**One-hand pruning shears: product brief**

**Who and why**
- Home gardeners who cut shrubs, flowers and fruit trees and want one tool that can be sharpened and adjusted for years.
- A cheap product for garden centres, 100,000 a year.

**Cutting**
- Clean cuts on live wood, without crushed bark on the part that stays on the plant.
- A 10 mm live branch, laid deep in the jaws, takes about 650 N at the cut. The user must manage it with 250 N or less at mid-grip.
- Soft green stems up to 20 mm, also laid deep in the jaws.

**Handling**
- Opens by itself. Closing it empty takes 20 N at most at mid-grip.
- Open, no more than 110 mm over the grips at their middle.
- At least 10 mm between the grips when fully closed, so that fingers aren't pinched.
- Locks shut. The lock works with the thumb of either hand at 10 N at most, and stays out of the way during work.
- Soft, dark grips with a yellow mark that can't wear off, to match our range.

**Size and mass**
- Shut, it fits our belt holster: 230 x 65 x 22 mm.
- 300 g at most.

**Strength, care and surroundings**
- Survives a 300 N squeeze at mid-grip when shut on nothing.
- Used outdoors in rain, soil and sap; owners are told to oil it.
- Looseness can be taken up at home with ordinary metric spanners.

**Maker**
- A general hand-tool firm with plastics moulding, machining, pressing, heat treatment, casting, forging, wire work, cold heading and surface finishing, in house or nearby. Standard hardware comes from catalogues.

---

**1. What the hand and the branch ask for**

The branch lies about 28 mm from the pivot, so the cut needs 650 N x 28 mm = 18.2 N·m. The hand works at the middle of the grip, 96 mm from the pivot. Two load cases follow:
- Rated cut: 18.2 N·m plus about 1.5 N·m for the return spring, over 96 mm, is 205 N before friction.
- Hardest squeeze, shut on nothing: 300 N x 96 mm = 28.8 N·m, all taken by the closing stop.

**2. A blade that passes a hook**

A blade closing on a flat anvil needs less accurate alignment, but it pinches the bark against the anvil. I choose a convex blade that slides past a concave hook. The hook holds the branch, and the blade's bevel lies on the outer side only, so that the two flat faces can touch.

Any gap between those faces would fold bark into it. The hook's face therefore leans 0.06° toward the blade, which is 0.06 mm at the tip, and the edges bear on each other.

**3. How far to open**

The levers open 30° from the latched position. Over the grips that gives about 100 mm at the middle. The jaws then take about 12 mm at 30 mm from the pivot, enough for the rated branch, but a 20 mm stem only from about 50 mm out. Taking 20 mm at 30 mm would need some 45° and a span of about 122 mm, beyond the 110 mm limit. At 30° the jaws therefore fall short of the brief. Before release the levers must be made to open some 45°, with a longer return spring, and with the grips closer together and their middle nearer the pivot to hold the span. The model doesn't have these changes yet: it still opens 30°, with the shorter spring and the grips where they were.

**4. Two one-piece forged levers**

Pressed levers of 4.5 mm plate could be strong enough. Their handles would lie in two planes unless joggled, though, and the spring pegs, latch lug and catch would be extra pieces. Drop forging makes these part of the levers and centres both handles on the shear plane. At 100,000 a year the dies are shared by many tools.

- Both levers are C45 steel. The pivot plates are 4.5 mm thick.
- The tang inside each grip is 7.8 x 10.5 mm. Where it starts, 49 mm ahead of the hand, the stress is 300 x 49 / 63 mm³ = about 235 MPa, with the section taken as an ellipse.
- The blade lever is hardened to 52 HRC for its edge. The hook lever gets 46 HRC, as it carries the pivot thread and should be tougher.
- The bevel is 22°.

**5. Stops away from the fingers**

Letting the grips meet would be the simplest stop, but it would pinch. Instead a flat on the blade's heel lands on a step of the hook lever, 1.5° past the latched position. The contact is about 5 x 2.5 mm and lies 14 mm from the pivot: 28.8 N·m / 14 mm = 2.06 kN, or 165 MPa. The grips stay about 16 mm apart at their closest.

A small boss on the hook's back stops the opening.

**6. A pivot that can be set and then locked**

A riveted pivot can't be adjusted. A plain nut over two drilled plates has to be tight to stay put and loose to let them turn, and a nylon-insert nut there would hold by its ring alone, which weakens with each adjustment. So the bolt passes through the blade lever, screws into the hook lever until the edges bear, and is locked there by a nut.

- The blade turns on a plain shank of 7.94 mm in an 8 mm hole, never on the thread.
- The shank ends 0.7 mm short of the shear face. This leaves room to take up wear.
- On the stop, the pivot carries 2.06 kN less the hand's 0.3 kN, about 1.76 kN. It acts 3 mm from the first M6 thread: 1,760 x 3 / 10.7 mm³ = about 490 MPa. M5 would see over 800 MPa, too close to the bolt's yield of about 940 MPa.
- The bolt has a 13 mm hexagon and the nut a 10 mm one, both common spanner sizes.

**7. The return spring**

A torsion spring round the pivot would need wire of about 2.5 mm for 1.5 N·m at 1,000 MPa. Two turns add nearly 5 mm to a pivot that is already 18.5 mm thick, which is too much for the holster.

A coil spring between the shoulders fits in the space that is there. It has 1.2 mm wire, 10.5 mm outside diameter, 11 working turns and a free length of 52 mm. Its rate is 81,500 x 1.2⁴ / (8 x 9.3³ x 11) = 2.4 N/mm.
- Fully closed it is 29.9 mm long and pushes with 53 N. At the grip this is 53 x 28 / 96 = 15 N.
- Fully open its seats are 44 mm apart, so it is still 8 mm compressed and stays on its pegs.
- Each peg's root is 7.8 mm in an 8.1 mm coil, and the whole end coil rests on an 11 mm seat.

**8. A latch that the spring holds shut**

A wire loop on the blade lever drops behind a nib on the hook lever. The return spring pulls it into its seat with 51 x 28 / 40.5 = 35 N. The nib stands 0.55 mm above the seat, so the user has to squeeze about 0.8° before the loop comes free. The 1.5° to the closing stop allows this.

The loop is about 11 mm wide over a 2.8 mm catch and can be reached from both sides. Its legs are sprung against the lug, so that friction holds it back during work.

**9. Grips in two colours**

A yellow PVC liner of 1.5 mm covers the tang, and a dark PVC cover of 1.35 mm lies over it. The cover starts 6.5 mm later and leaves a yellow collar, which is solid colour and can't wear off like paint. The grip is 13.5 x 16.2 mm. Tang and grip bend inward by 38° at the end, which keeps the grip from pulling off.

**Making the pieces**
- **Levers:** drop forged with a flat parting in the shear plane and 6° of draft. Pegs and lugs lie in that parting. The flat faces carry 1 mm of stock. They are milled, drilled (the hook also tapped), hardened, ground, polished and plated.
- **Bolt:** cold headed from 23MnB4, trimmed to a hexagon, thread rolled, hardened to 36 HRC, shank ground, nickel plated.
- **Spring and latch:** coiled and bent from spring wire, nickel plated and baked.
- **Grips:** moulded over the finished tangs, liner first.
- **Bought:** M6 nylon-insert lock nut, DIN 985, and a 4 x 8 mm semi-tubular rivet for the latch.

**Putting it together**
1. Mould liner and cover onto each lever.
2. Rivet the latch to the blade lever.
3. Oil the flat faces and cross the levers, sliding the loop over the nib.
4. Screw in the bolt until the edges bear and the blade is just free. Hold its head and tighten the nut.
5. Unlatch, open the handles, press the spring short and let it out over both pegs.
6. Make a test cut and latch the tool shut.

**Check against the brief**

| Target | Verdict |
|---|---|
| 10 mm branch with 250 N | Met by calculation: 205 N before friction at 28 mm; within 250 N up to about 34 mm from the pivot |
| 20 mm green stem, deep in the jaws | Missed: fits only from about 50 mm out |
| Clean cut | To be tested |
| Sharpened for years | Not shown: latched, the edge lies about 3 mm past the counter-edge at mid-jaw, which leaves steel to hone away; the loss per sharpening has to be measured |
| Opens by itself; 20 N to close | Met by calculation, before friction: 15 N to close; fully open, the spring still pushes with 19 N x 23 / 96 = about 4.6 N at the grip |
| 110 mm span | Met: about 100 mm |
| 10 mm between grips | Met: about 16 mm |
| Latch, 10 N, either hand, stays back | To be tested; estimated drag 1.7 N oiled, 4.5 N dry; forward stop still missing |
| Soft, dark grips, lasting yellow mark | Met: plasticised PVC, yellow right through the liner; both shades have yet to be compared with the range |
| Holster 230 x 65 x 22 mm | Met: 207 x about 57 x 19.1 mm, the last from the grips on one side to the bolt's end on the other |
| 300 g | Met: 270 g |
| 300 N squeeze | Met by calculation: tang 235 MPa and stop 165 MPa, where the hardened C45 yields above 1,000 MPa; bolt 490 MPa against about 940 MPa |
| Outdoor use | To be tested; the plating is thin and relies on oiling |
| Adjustable with spanners | Met: 13 and 10 mm |
| Cheap product | Not costed; forging, machining and moulding must be priced at 100,000 a year before release |

Known trade-offs:
- The hook's counter-edge is softer than the blade.
- About 3 mm of the blade's heel stays blunt, so that the bevel doesn't run under the bolt's head.
Still open: the latch has no forward stop. If it is left across the open handles, it can butt against the catch and has to be flicked aside. The blade lever needs a stop that keeps the loop from swinging forward past its latched position, so that the catch's round end pushes it back as the handles close; the model doesn't have this stop yet.

design.py (build123d, millimetres) builds the pieces and their assembly, and ends with product, the parts list, where each made piece names the folder of its shop programs. Its other words: bodies: what moves as one, the first standing still; joins: how the copies of a body hold; joints: a tree, each at 0 in the pose drawn; after: joints that move first; holds_by: the pair that keeps a setting, or hand, or load; flexible: thin and springy; stops: copies that meet at the end of a range; springs: their two ends; order: each copy with the way it comes from, and how far; show: about six seconds of the product at work; stands: false if it is held, hung or bolted down; set: formed after fitting; yearly: how many are made in a year; spec: the ratings, loads, sizes and flows of such a product; turn: leaves its place by turning.

FILE: design.py
"""Bypass pruner with two forged levers, a coil spring and a wire latch; drawn shut and latched.

Tool frame: origin on the pivot in the shear plane, x toward the handles, z toward the nut.
Each lever is drawn with its jaw above z = 0 and its handle at +y; the blade lever is fitted turned over.
"""
import math
from functools import cache

from build123d import *


# Both levers
PLATE, DRAFT = 4.5, 6
STOCK, GRIND_STOCK = 1, 0.15  # what the dies and then the mill leave on the flat faces
STEP_X, STEP_Y, STEP_HIGH, RAMP = 6.4, 11, 2.5, 30  # the step from the shear face up to the full shoulder
CREASE_TURN, CREASE_AT, CREASE_R = 32, 17, 4  # where the outer face runs out into the shoulder
LAND = [((-72, 20), (-22, STEP_Y)), ((-72, STEP_X), (STEP_Y - 1, 16))]  # x and y bounds of the shear face
FACE = ((-72, 25), (-45, CREASE_AT))  # and of the outer face, turned with the crease
TANG_X, TANG_Y, TANG_SPLAY, TANG_STRAIGHT = 47, 14.7, 5, 74.5
TANG_BEND_R, TANG_BEND, TANG_TAIL = 9, 38, 5.5
TANG_SECTION = (7.8, 10.5, 0.62, 0.62)
# Shoulder: x, y, heading; then width, thickness and fullness outside and inside (0.55 is an ellipse)
SHOULDER = [(7, 3, 50, 9, 7, 0.8, 0.9), (11.2, 8, 54, 13.6, 10, 0.85, 0.9), (15.1, 14.1, 60, 11.4, 11.5, 0.85, 1),
            (18, 19.8, 52, 9, 12, 0.8, 1), (22.7, 23.4, 18, 8.5, 12, 0.8, 1), (29, 23.4, -15, 8.5, 12, 0.8, 1),
            (34.8, 20.2, -35, 8.3, 12, 0.8, 1), (40.5, 16.4, -26, 8.2, 11.5, 0.8, 0.95), (43.8, 15.1, -12, 8.1, 11, 0.72, 0.8),
            (TANG_X, TANG_Y, TANG_SPLAY, *TANG_SECTION)]
SPRING_X, SEAT_Y = 28, 15.3
SEAT_D, SEAT_DEEP, SEAT_FALL = 11, 6, 0.3  # a round seat under the whole end coil, falling outward for draft
PEG_D, PEG_TIP_D, PEG_L = 7.8, 5, 5  # its root centres the end coil
WEB_Y, WEB_ROOT, WEB_W, WEB_T = 16.2, 22, 19, 4.4  # fills the shoulder's bow on both sides of the seat

# Jaws. An outline lists x, y, the corner's radius and, where the next side is an arc, that arc's radius.
HOOK = [(-69.7, 2.4, 2.4, -49.5), (3, -9.4, 6), (13.2, -11.5, 2.6), (17.8, -4.8, 2.6), (19.2, 11.5, 2.6), (10.6, 15.8, 2.6),
        (6, 11.2, 8), (-2, 9.2, 15), (-10.6, 10.1, 2.6), (-17.8, -8.5, 21), (-47.9, -8.5, 37), (-66, 6.8, 2.4)]
# The counter-edge, milled square 1 mm into the forged outline, and the facet ground over its heel
THROAT = [(-8.1, 14, 0), (-17.1, -9.5, 22), (-48.3, -9.5, 38), (-69.9, 10, 0)]
FACET_AT, FACET_R, FACET_Z, FACET = (-28.2, 13), 17.3, 3, 25
SET_X, SET = -12, 0.06  # from here the hook's shear face leans this angle toward the blade, so that the edges bear
HOOK_ROUND = 2
HEEL_X, HEEL_Y = (7.5, 16), -10.3  # the hook's heel is milled clear of the blade lever's step
HOOK_TAPER = ((-43, -11.5), 148, 4)  # where the outer face starts to fall, its heading and its angle
# The opening stop: a low boss on the hook's back, which the front of the blade lever's step meets flat
BOSS_AT, BOSS_W, BOSS_H, BOSS_ROOT, BOSS_STOCK, BOSS_R = -11.2, 4.4, 2.2, 1, 0.7, 1.5
EDGE_AT, EDGE_R, BEVEL = (-30.5, -32), 44.6, 22  # the cutting edge is an arc
EDGE_STOCK, BEVEL_STOCK, BEVEL_FROM, BEVEL_ARC, RUN_OUT_R = 0.8, 1.6, 73, 82, 3
BLADE = [(-67.5, -5.7, 1.3, EDGE_R + EDGE_STOCK), (-11.9, 9.4, 10), (4, 9.3, 5), (11, 14.5, 2), (19.5, 11, 2), (16.5, -11.3, 1.2),
         (12.8, -11.4, 2), (9, -9.3, 5), (-3, -9, 12), (-16, -11.8, 20), (-50, -3, 60)]
STOP_X = (9, 19)  # the closing stop, milled on the blade's heel
BLADE_ROUND = 0.8
BLADE_TAPER = ((-19, 0), 180, 3.2)

# Pivot
THREAD_D, THREAD_PITCH = 6, 1  # ISO metric M6
BORE_D, BORE_CHAMFER, RUN_PLAY = 8, 0.3, 0.06
# The bolt is screwed into the tapped hook until the edges bear, and the nut locks it there
END_PLAY, THREAD_MOUTH = 0.01, 7
BOLT_AF, BOLT_HEAD, BOLT_SHANK, BOLT_L, NECK_R = 13, 3, 3.8, 15.5, 0.4  # head and shank
THREAD_FROM, THREAD_BLANK = BOLT_SHANK + THREAD_PITCH, THREAD_D - 0.65 * THREAD_PITCH
NUT_AF, NUT_HEX, NUT_H = 10, 4, 6  # DIN 985 M6

# Spring
SPRING_WIRE, SPRING_OD, SPRING_COILS, SPRING_FREE = 1.2, 10.5, 11, 52  # free length
SPRING_FITTED = 2 * SEAT_Y

# Latch: a wire loop with an eye on each side of the blade lever's lug; its end drops behind the nib of the catch
RIVET_X, RIVET_Y, LUG_W, LUG_T, LUG_ROOT = 40.5, 6, 8, 2.8, 17.5
CATCH_X, CATCH_Y, CATCH_W, CATCH_ROOT = 39, 4, 8, 18
NOTCH_R, NOTCH_TOP, NIB, NIB_SLOPE = 1, 10.5, 0.55, 25  # the nib stands above the wire's seat: only a squeeze frees it
LATCH_WIRE, LATCH_L = 1.4, 13.5  # the length runs from the rivet to the loop's end
LATCH_NECK, LATCH_FLARE, LATCH_R, EYE_WRAP = 3, 28, 3, 285
LATCH_BITE, LATCH_PINCH = 0.2, 4  # the sprung legs drag on the lug: drawn so far into it, and bent these degrees more
RIVET_D, RIVET_HOLE, RIVET_HEAD_D, RIVET_HEAD_H, RIVET_DOME = 4, 4.2, 7, 1.2, 7.3  # semi-tubular rivet 4 x 8
RIVET_L, RIVET_BORE, RIVET_DEEP, RIVET_SET_D, RIVET_SET_H = 8, 2.8, 3.2, 6, 0.8
EYE_R, GRIP = (RIVET_HOLE + LATCH_WIRE) / 2, LUG_T + 2 * LATCH_WIRE

LINER_FROM, LINER_WALL, COVER_FROM, COVER_WALL = 0.5, 1.5, 7, 1.35
LEAD, LEAD_L = 0.35, 10  # the cover thins toward its mouth

# Motion and pose
SQUEEZE, OPENING, LATCH_SWING = 1.5, 30, 100  # from the latched pose
HAND_FORCE, STEM_FORCE, STEM_ARM = 300, 650, 28  # the hardest squeeze; the rated cut of a 10 mm branch, and where it lies
LEAN, PIVOT_HEIGHT = 38, 43.8
TANG = Pos(TANG_X, TANG_Y) * Rot(Z=TANG_SPLAY)
BOSS_TURN = 90 - OPENING


def outline(rows):
    """A face from rows of corners, each rounded by its own radius."""
    with BuildSketch() as sketch:
        with BuildLine():
            for row, after in zip(rows, rows[1:] + rows[:1]):
                RadiusArc(row[:2], after[:2], row[3]) if len(row) > 3 else Line(row[:2], after[:2])
        make_face()
        for x, y, *radii in rows:
            if radii and radii[0]:
                fillet(sketch.vertices().sort_by_distance((x, y, 0))[0], radii[0])
    return sketch.face()


def turned(profile):
    """A body of revolution about z from an outline of r, z."""
    with BuildPart() as part:
        with BuildSketch(Plane.XZ):
            add(outline(profile))
        revolve(axis=Axis.Z)
    return part.part


def drafted(plan, height):
    """A plan raised from the parting, or sunk if the height is negative, with draft on its walls."""
    with BuildPart() as part:
        extrude(plan, height, dir=(0, 0, 1))
        draft(part.faces().filter_by(lambda f: abs(f.normal_at().Z) < 0.5), Plane.XY, math.copysign(DRAFT, height))
    return part.part


def block(x, y, z):
    """A box between three pairs of bounds."""
    return Solid.make_box(x[1] - x[0], y[1] - y[0], z[1] - z[0], Plane((x[0], y[0], z[0])))


def across(point, heading):
    """The upright plane square to a heading; its x points to the left."""
    ahead = Vector(1, 0).rotate(Axis.Z, heading)
    return Plane(point, x_dir=ahead.rotate(Axis.Z, 90), z_dir=ahead)


def section(width, height, outside, inside, angle=DRAFT):
    """A rounded section that leans in by an angle on both sides of the parting."""
    b = height / 2
    with BuildSketch() as sketch:
        with BuildLine():
            for a, full in ((width / 2, outside), (-width / 2, inside)):
                lean = math.copysign(full * b * math.tan(math.radians(angle)), a)
                Bezier((a, 0), (a - lean, full * b), (full * (a - lean), b), (0, b))
            mirror(about=Plane.XZ)
        make_face()
    return sketch.face()


@cache
def handle(start=0, wall=0, lead=0):
    """Along x: the tang with its bent, round end, or the outside of a layer of that wall on it."""
    width, height, *fullness = TANG_SECTION
    mouth, shape = [section(width + 2 * w, height + 2 * w, *fullness, angle=0 if wall else DRAFT) for w in (wall - lead, wall)]
    knee = across((TANG_STRAIGHT, 0), 0)
    bend = Axis((TANG_STRAIGHT, -TANG_BEND_R, 0), (0, 0, -1))
    tail = across(Vertex(knee.origin).rotate(bend, TANG_BEND).center(), -TANG_BEND)
    end = tail.offset(TANG_TAIL)
    with BuildPart() as part:
        loft([across((start, 0), 0) * mouth, across((start + LEAD_L, 0), 0) * shape, knee * shape], ruled=True)
        if wall:
            fillet(part.faces().sort_by(Axis.X)[0].edges(), 0.8)
        revolve(knee * shape, bend, TANG_BEND)
        extrude(tail * shape, TANG_TAIL, dir=tail.z_dir)
        revolve(end * shape.split(Plane.YZ), Axis(end.origin, bend.direction), 180)
    return part.part


def liner_body():
    return handle(LINER_FROM, LINER_WALL)


def cover_body():
    return handle(COVER_FROM, LINER_WALL + COVER_WALL, LEAD)


def prism(profile, x):
    """An outline of y, z, drawn out between two values of x."""
    with BuildPart() as part:
        with BuildSketch(Plane.YZ.offset(x[0])):
            add(outline(profile))
        extrude(amount=x[1] - x[0], dir=(1, 0, 0))
    return part.part


def lug(x, tip, root, width, corner, above, below):
    """A drafted pad that stands in from the shoulder, from y = root to y = tip."""
    with BuildPart() as part:
        with BuildSketch(mode=Mode.PRIVATE) as plan, Locations((x, (tip + root) / 2)):
            RectangleRounded(width, root - tip, corner)
        add([drafted(plan.face(), above), drafted(plan.face(), -below)])
        fillet(part.edges().group_by(Axis.Z)[0] + part.edges().group_by(Axis.Z)[-1], 0.8)
    return part.part


@cache
def shank():
    """Shoulder, spring seat, peg and tang as forged, the same on both levers."""
    ramp = [(STEP_Y + (deep - STEP_HIGH) / math.tan(math.radians(RAMP)), -deep) for deep in (STOCK, 7)]
    seat = turned([(0, -SEAT_DEEP), (SEAT_D / 2, -SEAT_DEEP), (SEAT_D / 2, -SEAT_FALL, 0.5), (PEG_D / 2, 0),
                   (PEG_TIP_D / 2, PEG_L, 2.2), (0, PEG_L)])
    with BuildPart() as part:
        loft([across((x, y), heading) * section(*sizes) for x, y, heading, *sizes in SHOULDER])
        add(prism([(-5, -STOCK), *ramp, (-5, -7)], (0, SPRING_X)), mode=Mode.SUBTRACT)  # down to the shear face
        add(TANG * handle())
        add(lug(SPRING_X, WEB_Y, WEB_ROOT, WEB_W, 2.5, WEB_T / 2, WEB_T / 2))
        add(Pos(SPRING_X, SEAT_Y) * Rot(X=90) * seat)
    return part.part


def jaw(rows, taper, edge_round):
    """Jaw and pivot plate as forged, with stock on both faces."""
    point, heading, fall = taper
    with BuildPart() as part:
        add(drafted(outline(rows), PLATE + STOCK))
        split(bisect_by=Plane(Pos(*point, PLATE) * Rot(Z=heading) * Rot(Y=fall)), keep=Keep.BOTTOM)
        flat, slope = part.faces().filter_by(lambda f: f.normal_at().Z > 0.9)
        fillet(set(flat.edges()) ^ set(slope.edges()), edge_round)
        add(drafted(outline(rows), -STOCK))
    return part.part


def run_out_centre():
    return Vector(EDGE_AT) + Vector(EDGE_R + RUN_OUT_R, 0).rotate(Axis.Z, BEVEL_FROM)


def bevel(lift):
    """The room over the blade's conical bevel, which runs out at the heel."""
    low, high = [(EDGE_R - inward, lift + inward * math.tan(math.radians(BEVEL))) for inward in (1 - RUN_OUT_R, 15)]
    profile = across(EDGE_AT, BEVEL_FROM - 90) * outline([low, high, (low[0], high[1])])
    with BuildPart() as part:
        revolve(profile, Axis((*EDGE_AT, 0), (0, 0, 1)), BEVEL_ARC)
        revolve(profile, Axis(run_out_centre(), (0, 0, 1)), 90)
    return part.part


def flats(lean=0):
    """What is milled and ground off a lever: the shear face up to the step, the outer face up to the crease."""
    (front, back), (low, high) = LAND[0]
    tip = (front - SET_X) * math.tan(math.radians(lean))
    shear = prism([(front, tip), (SET_X, 0), (back, 0), (back, -3), (front, -3)], (-high, -low))
    span, (near, far) = FACE
    milled = PLATE + GRIND_STOCK
    top = milled + CREASE_R
    outer = prism([(near, PLATE), (far, PLATE), (far, milled, 0, -CREASE_R), (far + CREASE_R, top), (near, top)], span)
    return [Rot(Z=-90) * shear, block(*LAND[1], (-3, 0)), Rot(Z=-CREASE_TURN) * outer]


def facet():
    """The room over the facet at the heel of the counter-edge."""
    low, high = [(FACET_R + up / math.tan(math.radians(FACET)), FACET_Z + up) for up in (0, 3)]
    return Pos(FACET_AT) * turned([(0, low[1]), low, high, (0, high[1])])


def stop_path():
    """The centre line of the cut that faces the boss, in the boss's frame."""
    return [(x, -STEP_X - BOSS_R) for x in (BOSS_AT - BOSS_W, -STEP_Y + 2)]


def notch_path():
    """The centre line of the catch's notch: up over the nib, down to the wire's seat, up the back and out."""
    x, y = RIVET_X, LATCH_L - RIVET_Y - LATCH_WIRE / 2 + NOTCH_R
    outside, top = CATCH_X + CATCH_W / 2 + 2 * NOTCH_R, NOTCH_TOP - NOTCH_R
    return [(outside, y), (x + NIB / math.tan(math.radians(NIB_SLOPE)), y + NIB), (x, y), (x, top), (outside, top)]


def hook_forging():
    with BuildPart() as part:
        add(jaw(HOOK, HOOK_TAPER, HOOK_ROUND))
        add(Rot(Z=BOSS_TURN) * lug(BOSS_AT, -STEP_X - BOSS_STOCK, -BOSS_ROOT, BOSS_W, 1.2, BOSS_H, STOCK))
        add(shank())
        add(lug(CATCH_X, CATCH_Y, CATCH_ROOT, CATCH_W, 3.9, LUG_T / 2, LUG_T / 2))
    return part.part


def blade_forging():
    with BuildPart() as part:
        add(jaw(BLADE, BLADE_TAPER, BLADE_ROUND))
        add(bevel(BEVEL_STOCK), mode=Mode.SUBTRACT)
        add(shank())
        add(lug(RIVET_X, RIVET_Y - LUG_W / 2, LUG_ROOT, LUG_W, 3.9, LUG_T / 2, LUG_T / 2))
    return part.part


def make_hook_lever():
    with BuildPart() as part:
        add(hook_forging())
        add(flats(SET), mode=Mode.SUBTRACT)
        extrude(outline(THROAT), PLATE + STOCK, both=True, mode=Mode.SUBTRACT)
        add([facet(), block(HEEL_X, (HEEL_Y - 2, HEEL_Y), (0, PLATE))], mode=Mode.SUBTRACT)
        with BuildSketch(Plane.XY.rotated((0, 0, BOSS_TURN))):
            SlotArc(Edge.make_line(*stop_path()), 2 * BOSS_R)
        extrude(amount=BOSS_H, mode=Mode.SUBTRACT)
        with Locations(-Plane.XY):
            CounterSinkHole(THREAD_D / 2, THREAD_MOUTH / 2, counter_sink_angle=90)
        with BuildSketch():
            Polygon(*reversed(notch_path()), align=None)
            offset(amount=NOTCH_R)
        extrude(amount=LUG_T / 2, both=True, mode=Mode.SUBTRACT)
    return part.part


def make_blade_lever():
    with BuildPart() as part:
        add(blade_forging())
        add([*flats(), bevel(0)], mode=Mode.SUBTRACT)
        add(Rot(Z=SQUEEZE) * block(STOP_X, (-STEP_Y - 2, -STEP_Y), (0, PLATE)), mode=Mode.SUBTRACT)  # lands flat on the hook's step
        with Locations((0, 0, PLATE)):
            CounterSinkHole(BORE_D / 2, BORE_D / 2 + BORE_CHAMFER, counter_sink_angle=90)
        with Locations((RIVET_X, RIVET_Y)):
            Hole(RIVET_HOLE / 2)
    return part.part


def make_grip_liner():
    # The first layer runs on under the cover
    with BuildPart() as part:
        add(liner_body())
        add(handle(), mode=Mode.SUBTRACT)
    return part.part


def make_grip_cover():
    with BuildPart() as part:
        add(cover_body())
        add(liner_body(), mode=Mode.SUBTRACT)
    return part.part


def hexagon(body, across_flats):
    """A round body, trimmed to six flats."""
    with BuildPart() as part:
        add(body)
        with BuildSketch():
            RegularPolygon(across_flats / 2, 6, major_radius=False)
        extrude(amount=BOLT_L, both=True, mode=Mode.INTERSECT)
    return part.part


def bolt_profile(shank_d):
    """The bolt from its head, which bears on z = 0, to the end of the shank, before any flats."""
    r = BOLT_AF / 2
    return [(0, -BOLT_HEAD), (r - 0.3, -BOLT_HEAD), (r + 1.1, 0.8 - BOLT_HEAD), (r + 1.1, 0), (shank_d / 2, 0), (shank_d / 2, BOLT_SHANK)]


def make_pivot_bolt():
    r = THREAD_D / 2
    stem = [(THREAD_BLANK / 2, BOLT_SHANK, NECK_R), (THREAD_BLANK / 2, THREAD_FROM), (r, THREAD_FROM), (r, BOLT_L - 0.6),
            (r - 0.6, BOLT_L), (0, BOLT_L)]
    return hexagon(turned(bolt_profile(BORE_D - RUN_PLAY) + stem), BOLT_AF)


def make_lock_nut():
    # The nylon ring in its crown is drawn as one with the nut
    r, bore = NUT_AF / 2, THREAD_D / 2
    body = turned([(bore, 0), (r - 0.1, 0), (r + 0.8, 0.5), (r + 0.8, NUT_HEX - 0.5), (r - 0.2, NUT_HEX), (r - 0.2, NUT_H, 0.8),
                   (bore + 0.6, NUT_H), (bore + 0.6, NUT_H - 0.5), (bore, NUT_H - 0.5)])
    return hexagon(body, NUT_AF)


def make_return_spring():
    # The coil is drawn as a straight tube; on its pegs it bows as the handles open
    with BuildPart() as part:
        with BuildSketch():
            Circle(SPRING_OD / 2)
            Circle(SPRING_OD / 2 - SPRING_WIRE, mode=Mode.SUBTRACT)
        extrude(amount=SPRING_FITTED)
    return part.part


def latch_wire():
    """The wire's centre line, eye to eye, about the rivet; the legs leave the eyes at the rear and the loop ends over them."""
    leg, neck = math.sqrt(LATCH_L**2 - EYE_R**2), (LUG_T + LATCH_WIRE) / 2 - LATCH_BITE
    flare = math.radians(LATCH_FLARE)
    knee = LATCH_NECK + LATCH_R * math.tan(flare / 2)
    side = [(0, neck), (knee, neck), (leg, neck + (leg - knee) * math.tan(flare))]
    with BuildLine(Plane.YZ.offset(EYE_R)) as loop:
        FilletPolyline(*side, *[(y, -z) for y, z in reversed(side)], radius=LATCH_R)
    eyes = [Pos(Z=z) * CenterArc((0, 0), EYE_R, 0, -EYE_WRAP) for z in (neck, -neck)]
    return Wire([*eyes[0].edges(), *loop.edges(), *eyes[1].edges()]).rotate(Axis.Z, math.degrees(math.asin(EYE_R / LATCH_L)))


def make_latch():
    wire = latch_wire()
    with BuildPart() as part:
        with BuildSketch(Plane(wire @ 0, z_dir=wire % 0)):
            Circle(LATCH_WIRE / 2)
        sweep(path=wire)
    return part.part


def make_latch_rivet():
    # Drawn as set: its hollow end is rolled over onto the far eye
    r, bore, end = RIVET_D / 2, RIVET_BORE / 2, -GRIP - RIVET_SET_H
    head = [(0, RIVET_HEAD_H, 0, RIVET_DOME), (RIVET_HEAD_D / 2, RIVET_HEAD_H / 4), (RIVET_HEAD_D / 2, 0), (r, 0)]
    rim = [(r, -GRIP), (RIVET_SET_D / 2, -GRIP), (RIVET_SET_D / 2, end, 0.6), (bore, end, 0.6)]
    return turned([*head, *rim, (bore, RIVET_DEEP - RIVET_L), (0, RIVET_DEEP - RIVET_L)])


POSE = Pos(Z=PIVOT_HEIGHT) * Rot(X=90) * Rot(Z=LEAN)
TURNED_OVER = POSE * Pos(Z=-END_PLAY) * Rot(X=180)
LATCH_AT = POSE * Pos(RIVET_X, -RIVET_Y, -END_PLAY)
FRONT, BACK, REAR, UP = [0, -1, 0], [0, 1, 0], list(POSE.x_axis.direction), list(POSE.y_axis.direction)


def at(x, y, z=0):
    """A point of the tool frame in the product's frame."""
    return list((POSE * Pos(x, y, z)).position)


if __name__ == "__main__":
    liner, cover = make_grip_liner(), make_grip_cover()
    assembly = Compound(children=[
        POSE * make_hook_lever(),  # Hook lever-1
        TURNED_OVER * make_blade_lever(),  # Blade lever-1
        POSE * TANG * liner,  # Grip liner-1
        TURNED_OVER * TANG * liner,  # Grip liner-2
        POSE * TANG * cover,  # Grip cover-1
        TURNED_OVER * TANG * cover,  # Grip cover-2
        POSE * Pos(Z=-PLATE - END_PLAY) * make_pivot_bolt(),  # Pivot bolt-1
        POSE * Pos(Z=PLATE) * Rot(Z=-14) * make_lock_nut(),  # Lock nut-1
        POSE * Pos(SPRING_X, SEAT_Y) * Rot(X=90) * make_return_spring(),  # Return spring-1
        LATCH_AT * make_latch(),  # Latch-1
        LATCH_AT * Pos(Z=GRIP / 2) * make_latch_rivet(),  # Latch rivet-1
    ])

THREAD = {"d": THREAD_D, "pitch": THREAD_PITCH}
product = {
    "name": "Bypass pruning shears",
    "yearly": 100000,

    "pieces": {
        "Hook lever": {"folder": "hook_lever", "material": "steel C45", "finish": "chrome",
                       "threads": [{**THREAD, "male": False, "from": [0, 0, 0], "to": [0, 0, PLATE]}]},
        "Blade lever": {"folder": "blade_lever", "material": "steel C45", "finish": "chrome"},
        # The grips' PVC is a soft, plasticised grade
        "Grip liner": {"folder": "grip_liner", "material": "PVC", "finish": "#fcc419 plastic"},
        "Grip cover": {"folder": "grip_cover", "material": "PVC", "finish": "#333236 plastic"},
        "Pivot bolt": {"folder": "pivot_bolt", "material": "bolt steel 23MnB4", "finish": "nickel",
                       "threads": [{**THREAD, "male": True, "from": [0, 0, THREAD_FROM], "to": [0, 0, BOLT_L]}]},
        "Lock nut": {"bought": "nylon-insert lock nut DIN 985 M6", "material": "steel", "finish": "nickel", "grams": 2.4,
                     "threads": [{**THREAD, "male": False, "from": [0, 0, 0], "to": [0, 0, NUT_HEX]}]},
        "Return spring": {"folder": "return_spring", "material": "spring steel", "finish": "nickel"},
        "Latch": {"folder": "latch", "material": "spring steel", "finish": "nickel", "flexible": True},
        "Latch rivet": {"bought": "semi-tubular rivet 4 x 8, oval head, steel, grips 5.6", "material": "zinc steel", "finish": "bright steel",
                        "grams": 0.86, "set": True},
    },
    "bodies": {"hook": ["Hook lever-1", "Grip liner-1", "Grip cover-1", "Pivot bolt-1", "Lock nut-1"],
               "blade": ["Blade lever-1", "Grip liner-2", "Grip cover-2"],
               "latch": ["Latch-1", "Latch rivet-1"]},
    "joins": [["Grip liner-1", "Hook lever-1", "overmould"], ["Grip cover-1", "Grip liner-1", "overmould"],
              ["Grip liner-2", "Blade lever-1", "overmould"], ["Grip cover-2", "Grip liner-2", "overmould"],
              ["Latch rivet-1", "Latch-1", "stake"]],
    # The latch comes off only at a squeeze. Only opening waits for it: the squeeze is free while it is on
    "joints": [{"name": "open", "type": "hinge", "on": "hook", "moves": "blade", "at": at(0, 0), "axis": BACK,
                "range": [-SQUEEZE, OPENING], "after": {"unlatch": LATCH_SWING}},
               {"name": "unlatch", "type": "hinge", "on": "blade", "moves": "latch", "at": at(RIVET_X, -RIVET_Y), "axis": BACK,
                "range": [0, LATCH_SWING], "after": {"open": -SQUEEZE}, "holds_by": ["Latch-1", "Blade lever-1"]}],
    "stops": [{"joint": "open", "at": -SQUEEZE, "between": ["Hook lever-1", "Blade lever-1"]},
              {"joint": "open", "at": OPENING, "between": ["Hook lever-1", "Blade lever-1"]},
              {"joint": "unlatch", "at": 0, "between": ["Latch-1", "Hook lever-1"]},
              {"joint": "unlatch", "at": LATCH_SWING, "between": ["Latch-1", "Grip liner-2"]}],
    "springs": [{"copy": "Return spring-1", "from": ["hook", at(SPRING_X, SEAT_Y)], "to": ["blade", at(SPRING_X, -SEAT_Y)]}],
    # Liners and covers are not slid on from the rear: each is moulded in place on its tang
    "order": [{"put": ["Hook lever-1"]},
              {"put": ["Grip liner-1"], "from": REAR, "travel": 100},
              {"put": ["Grip cover-1"], "from": REAR, "travel": 100},
              {"group": "blade half", "steps": [
                  {"put": ["Blade lever-1"]},
                  {"put": ["Grip liner-2"], "from": REAR, "travel": 100},
                  {"put": ["Grip cover-2"], "from": REAR, "travel": 100},
                  {"put": ["Latch-1"], "from": UP, "travel": 15},
                  {"put": ["Latch rivet-1"], "from": FRONT, "travel": 20}]},
              # The levers are crossed, the loop is slid in over the nib, and the handles are let out
              {"put": ["@blade half"], "turn": {"at": at(0, 0), "axis": FRONT, "angle": 1.2},
               "path": [[4 * v for v in REAR], [25 * v for v in BACK]]},
              {"put": ["Pivot bolt-1"], "from": BACK, "travel": 25},
              {"put": ["Lock nut-1"], "from": FRONT, "travel": 15},
              # With the handles open, the spring is pressed short and let out over both pegs
              {"put": ["Return spring-1"], "from": FRONT, "travel": 20}],
    "show": [{"move": {"open": -SQUEEZE}, "seconds": 0.2}, {"move": {"unlatch": LATCH_SWING}, "seconds": 0.7},
             {"move": {"open": OPENING}, "seconds": 1}, {"move": {"open": -SQUEEZE}, "seconds": 1.1},
             {"move": {"open": OPENING}, "seconds": 1}, {"move": {"open": -SQUEEZE}, "seconds": 1.1},
             {"move": {"unlatch": 0}, "seconds": 0.7}, {"move": {"open": 0}, "seconds": 0.2}],
    "stands": False,
    "spec": {"grams": 270, "use": "held, outdoor",
             # Grip and jaw are one lever, so the cut is given as its torque about the pivot
             "work": [{"drive": "open", "by": "hand", "out": "open", "travel": OPENING, "newtons": STEM_FORCE * STEM_ARM}],
             "loads": [{"joint": "open", "newtons": HAND_FORCE}]},
}
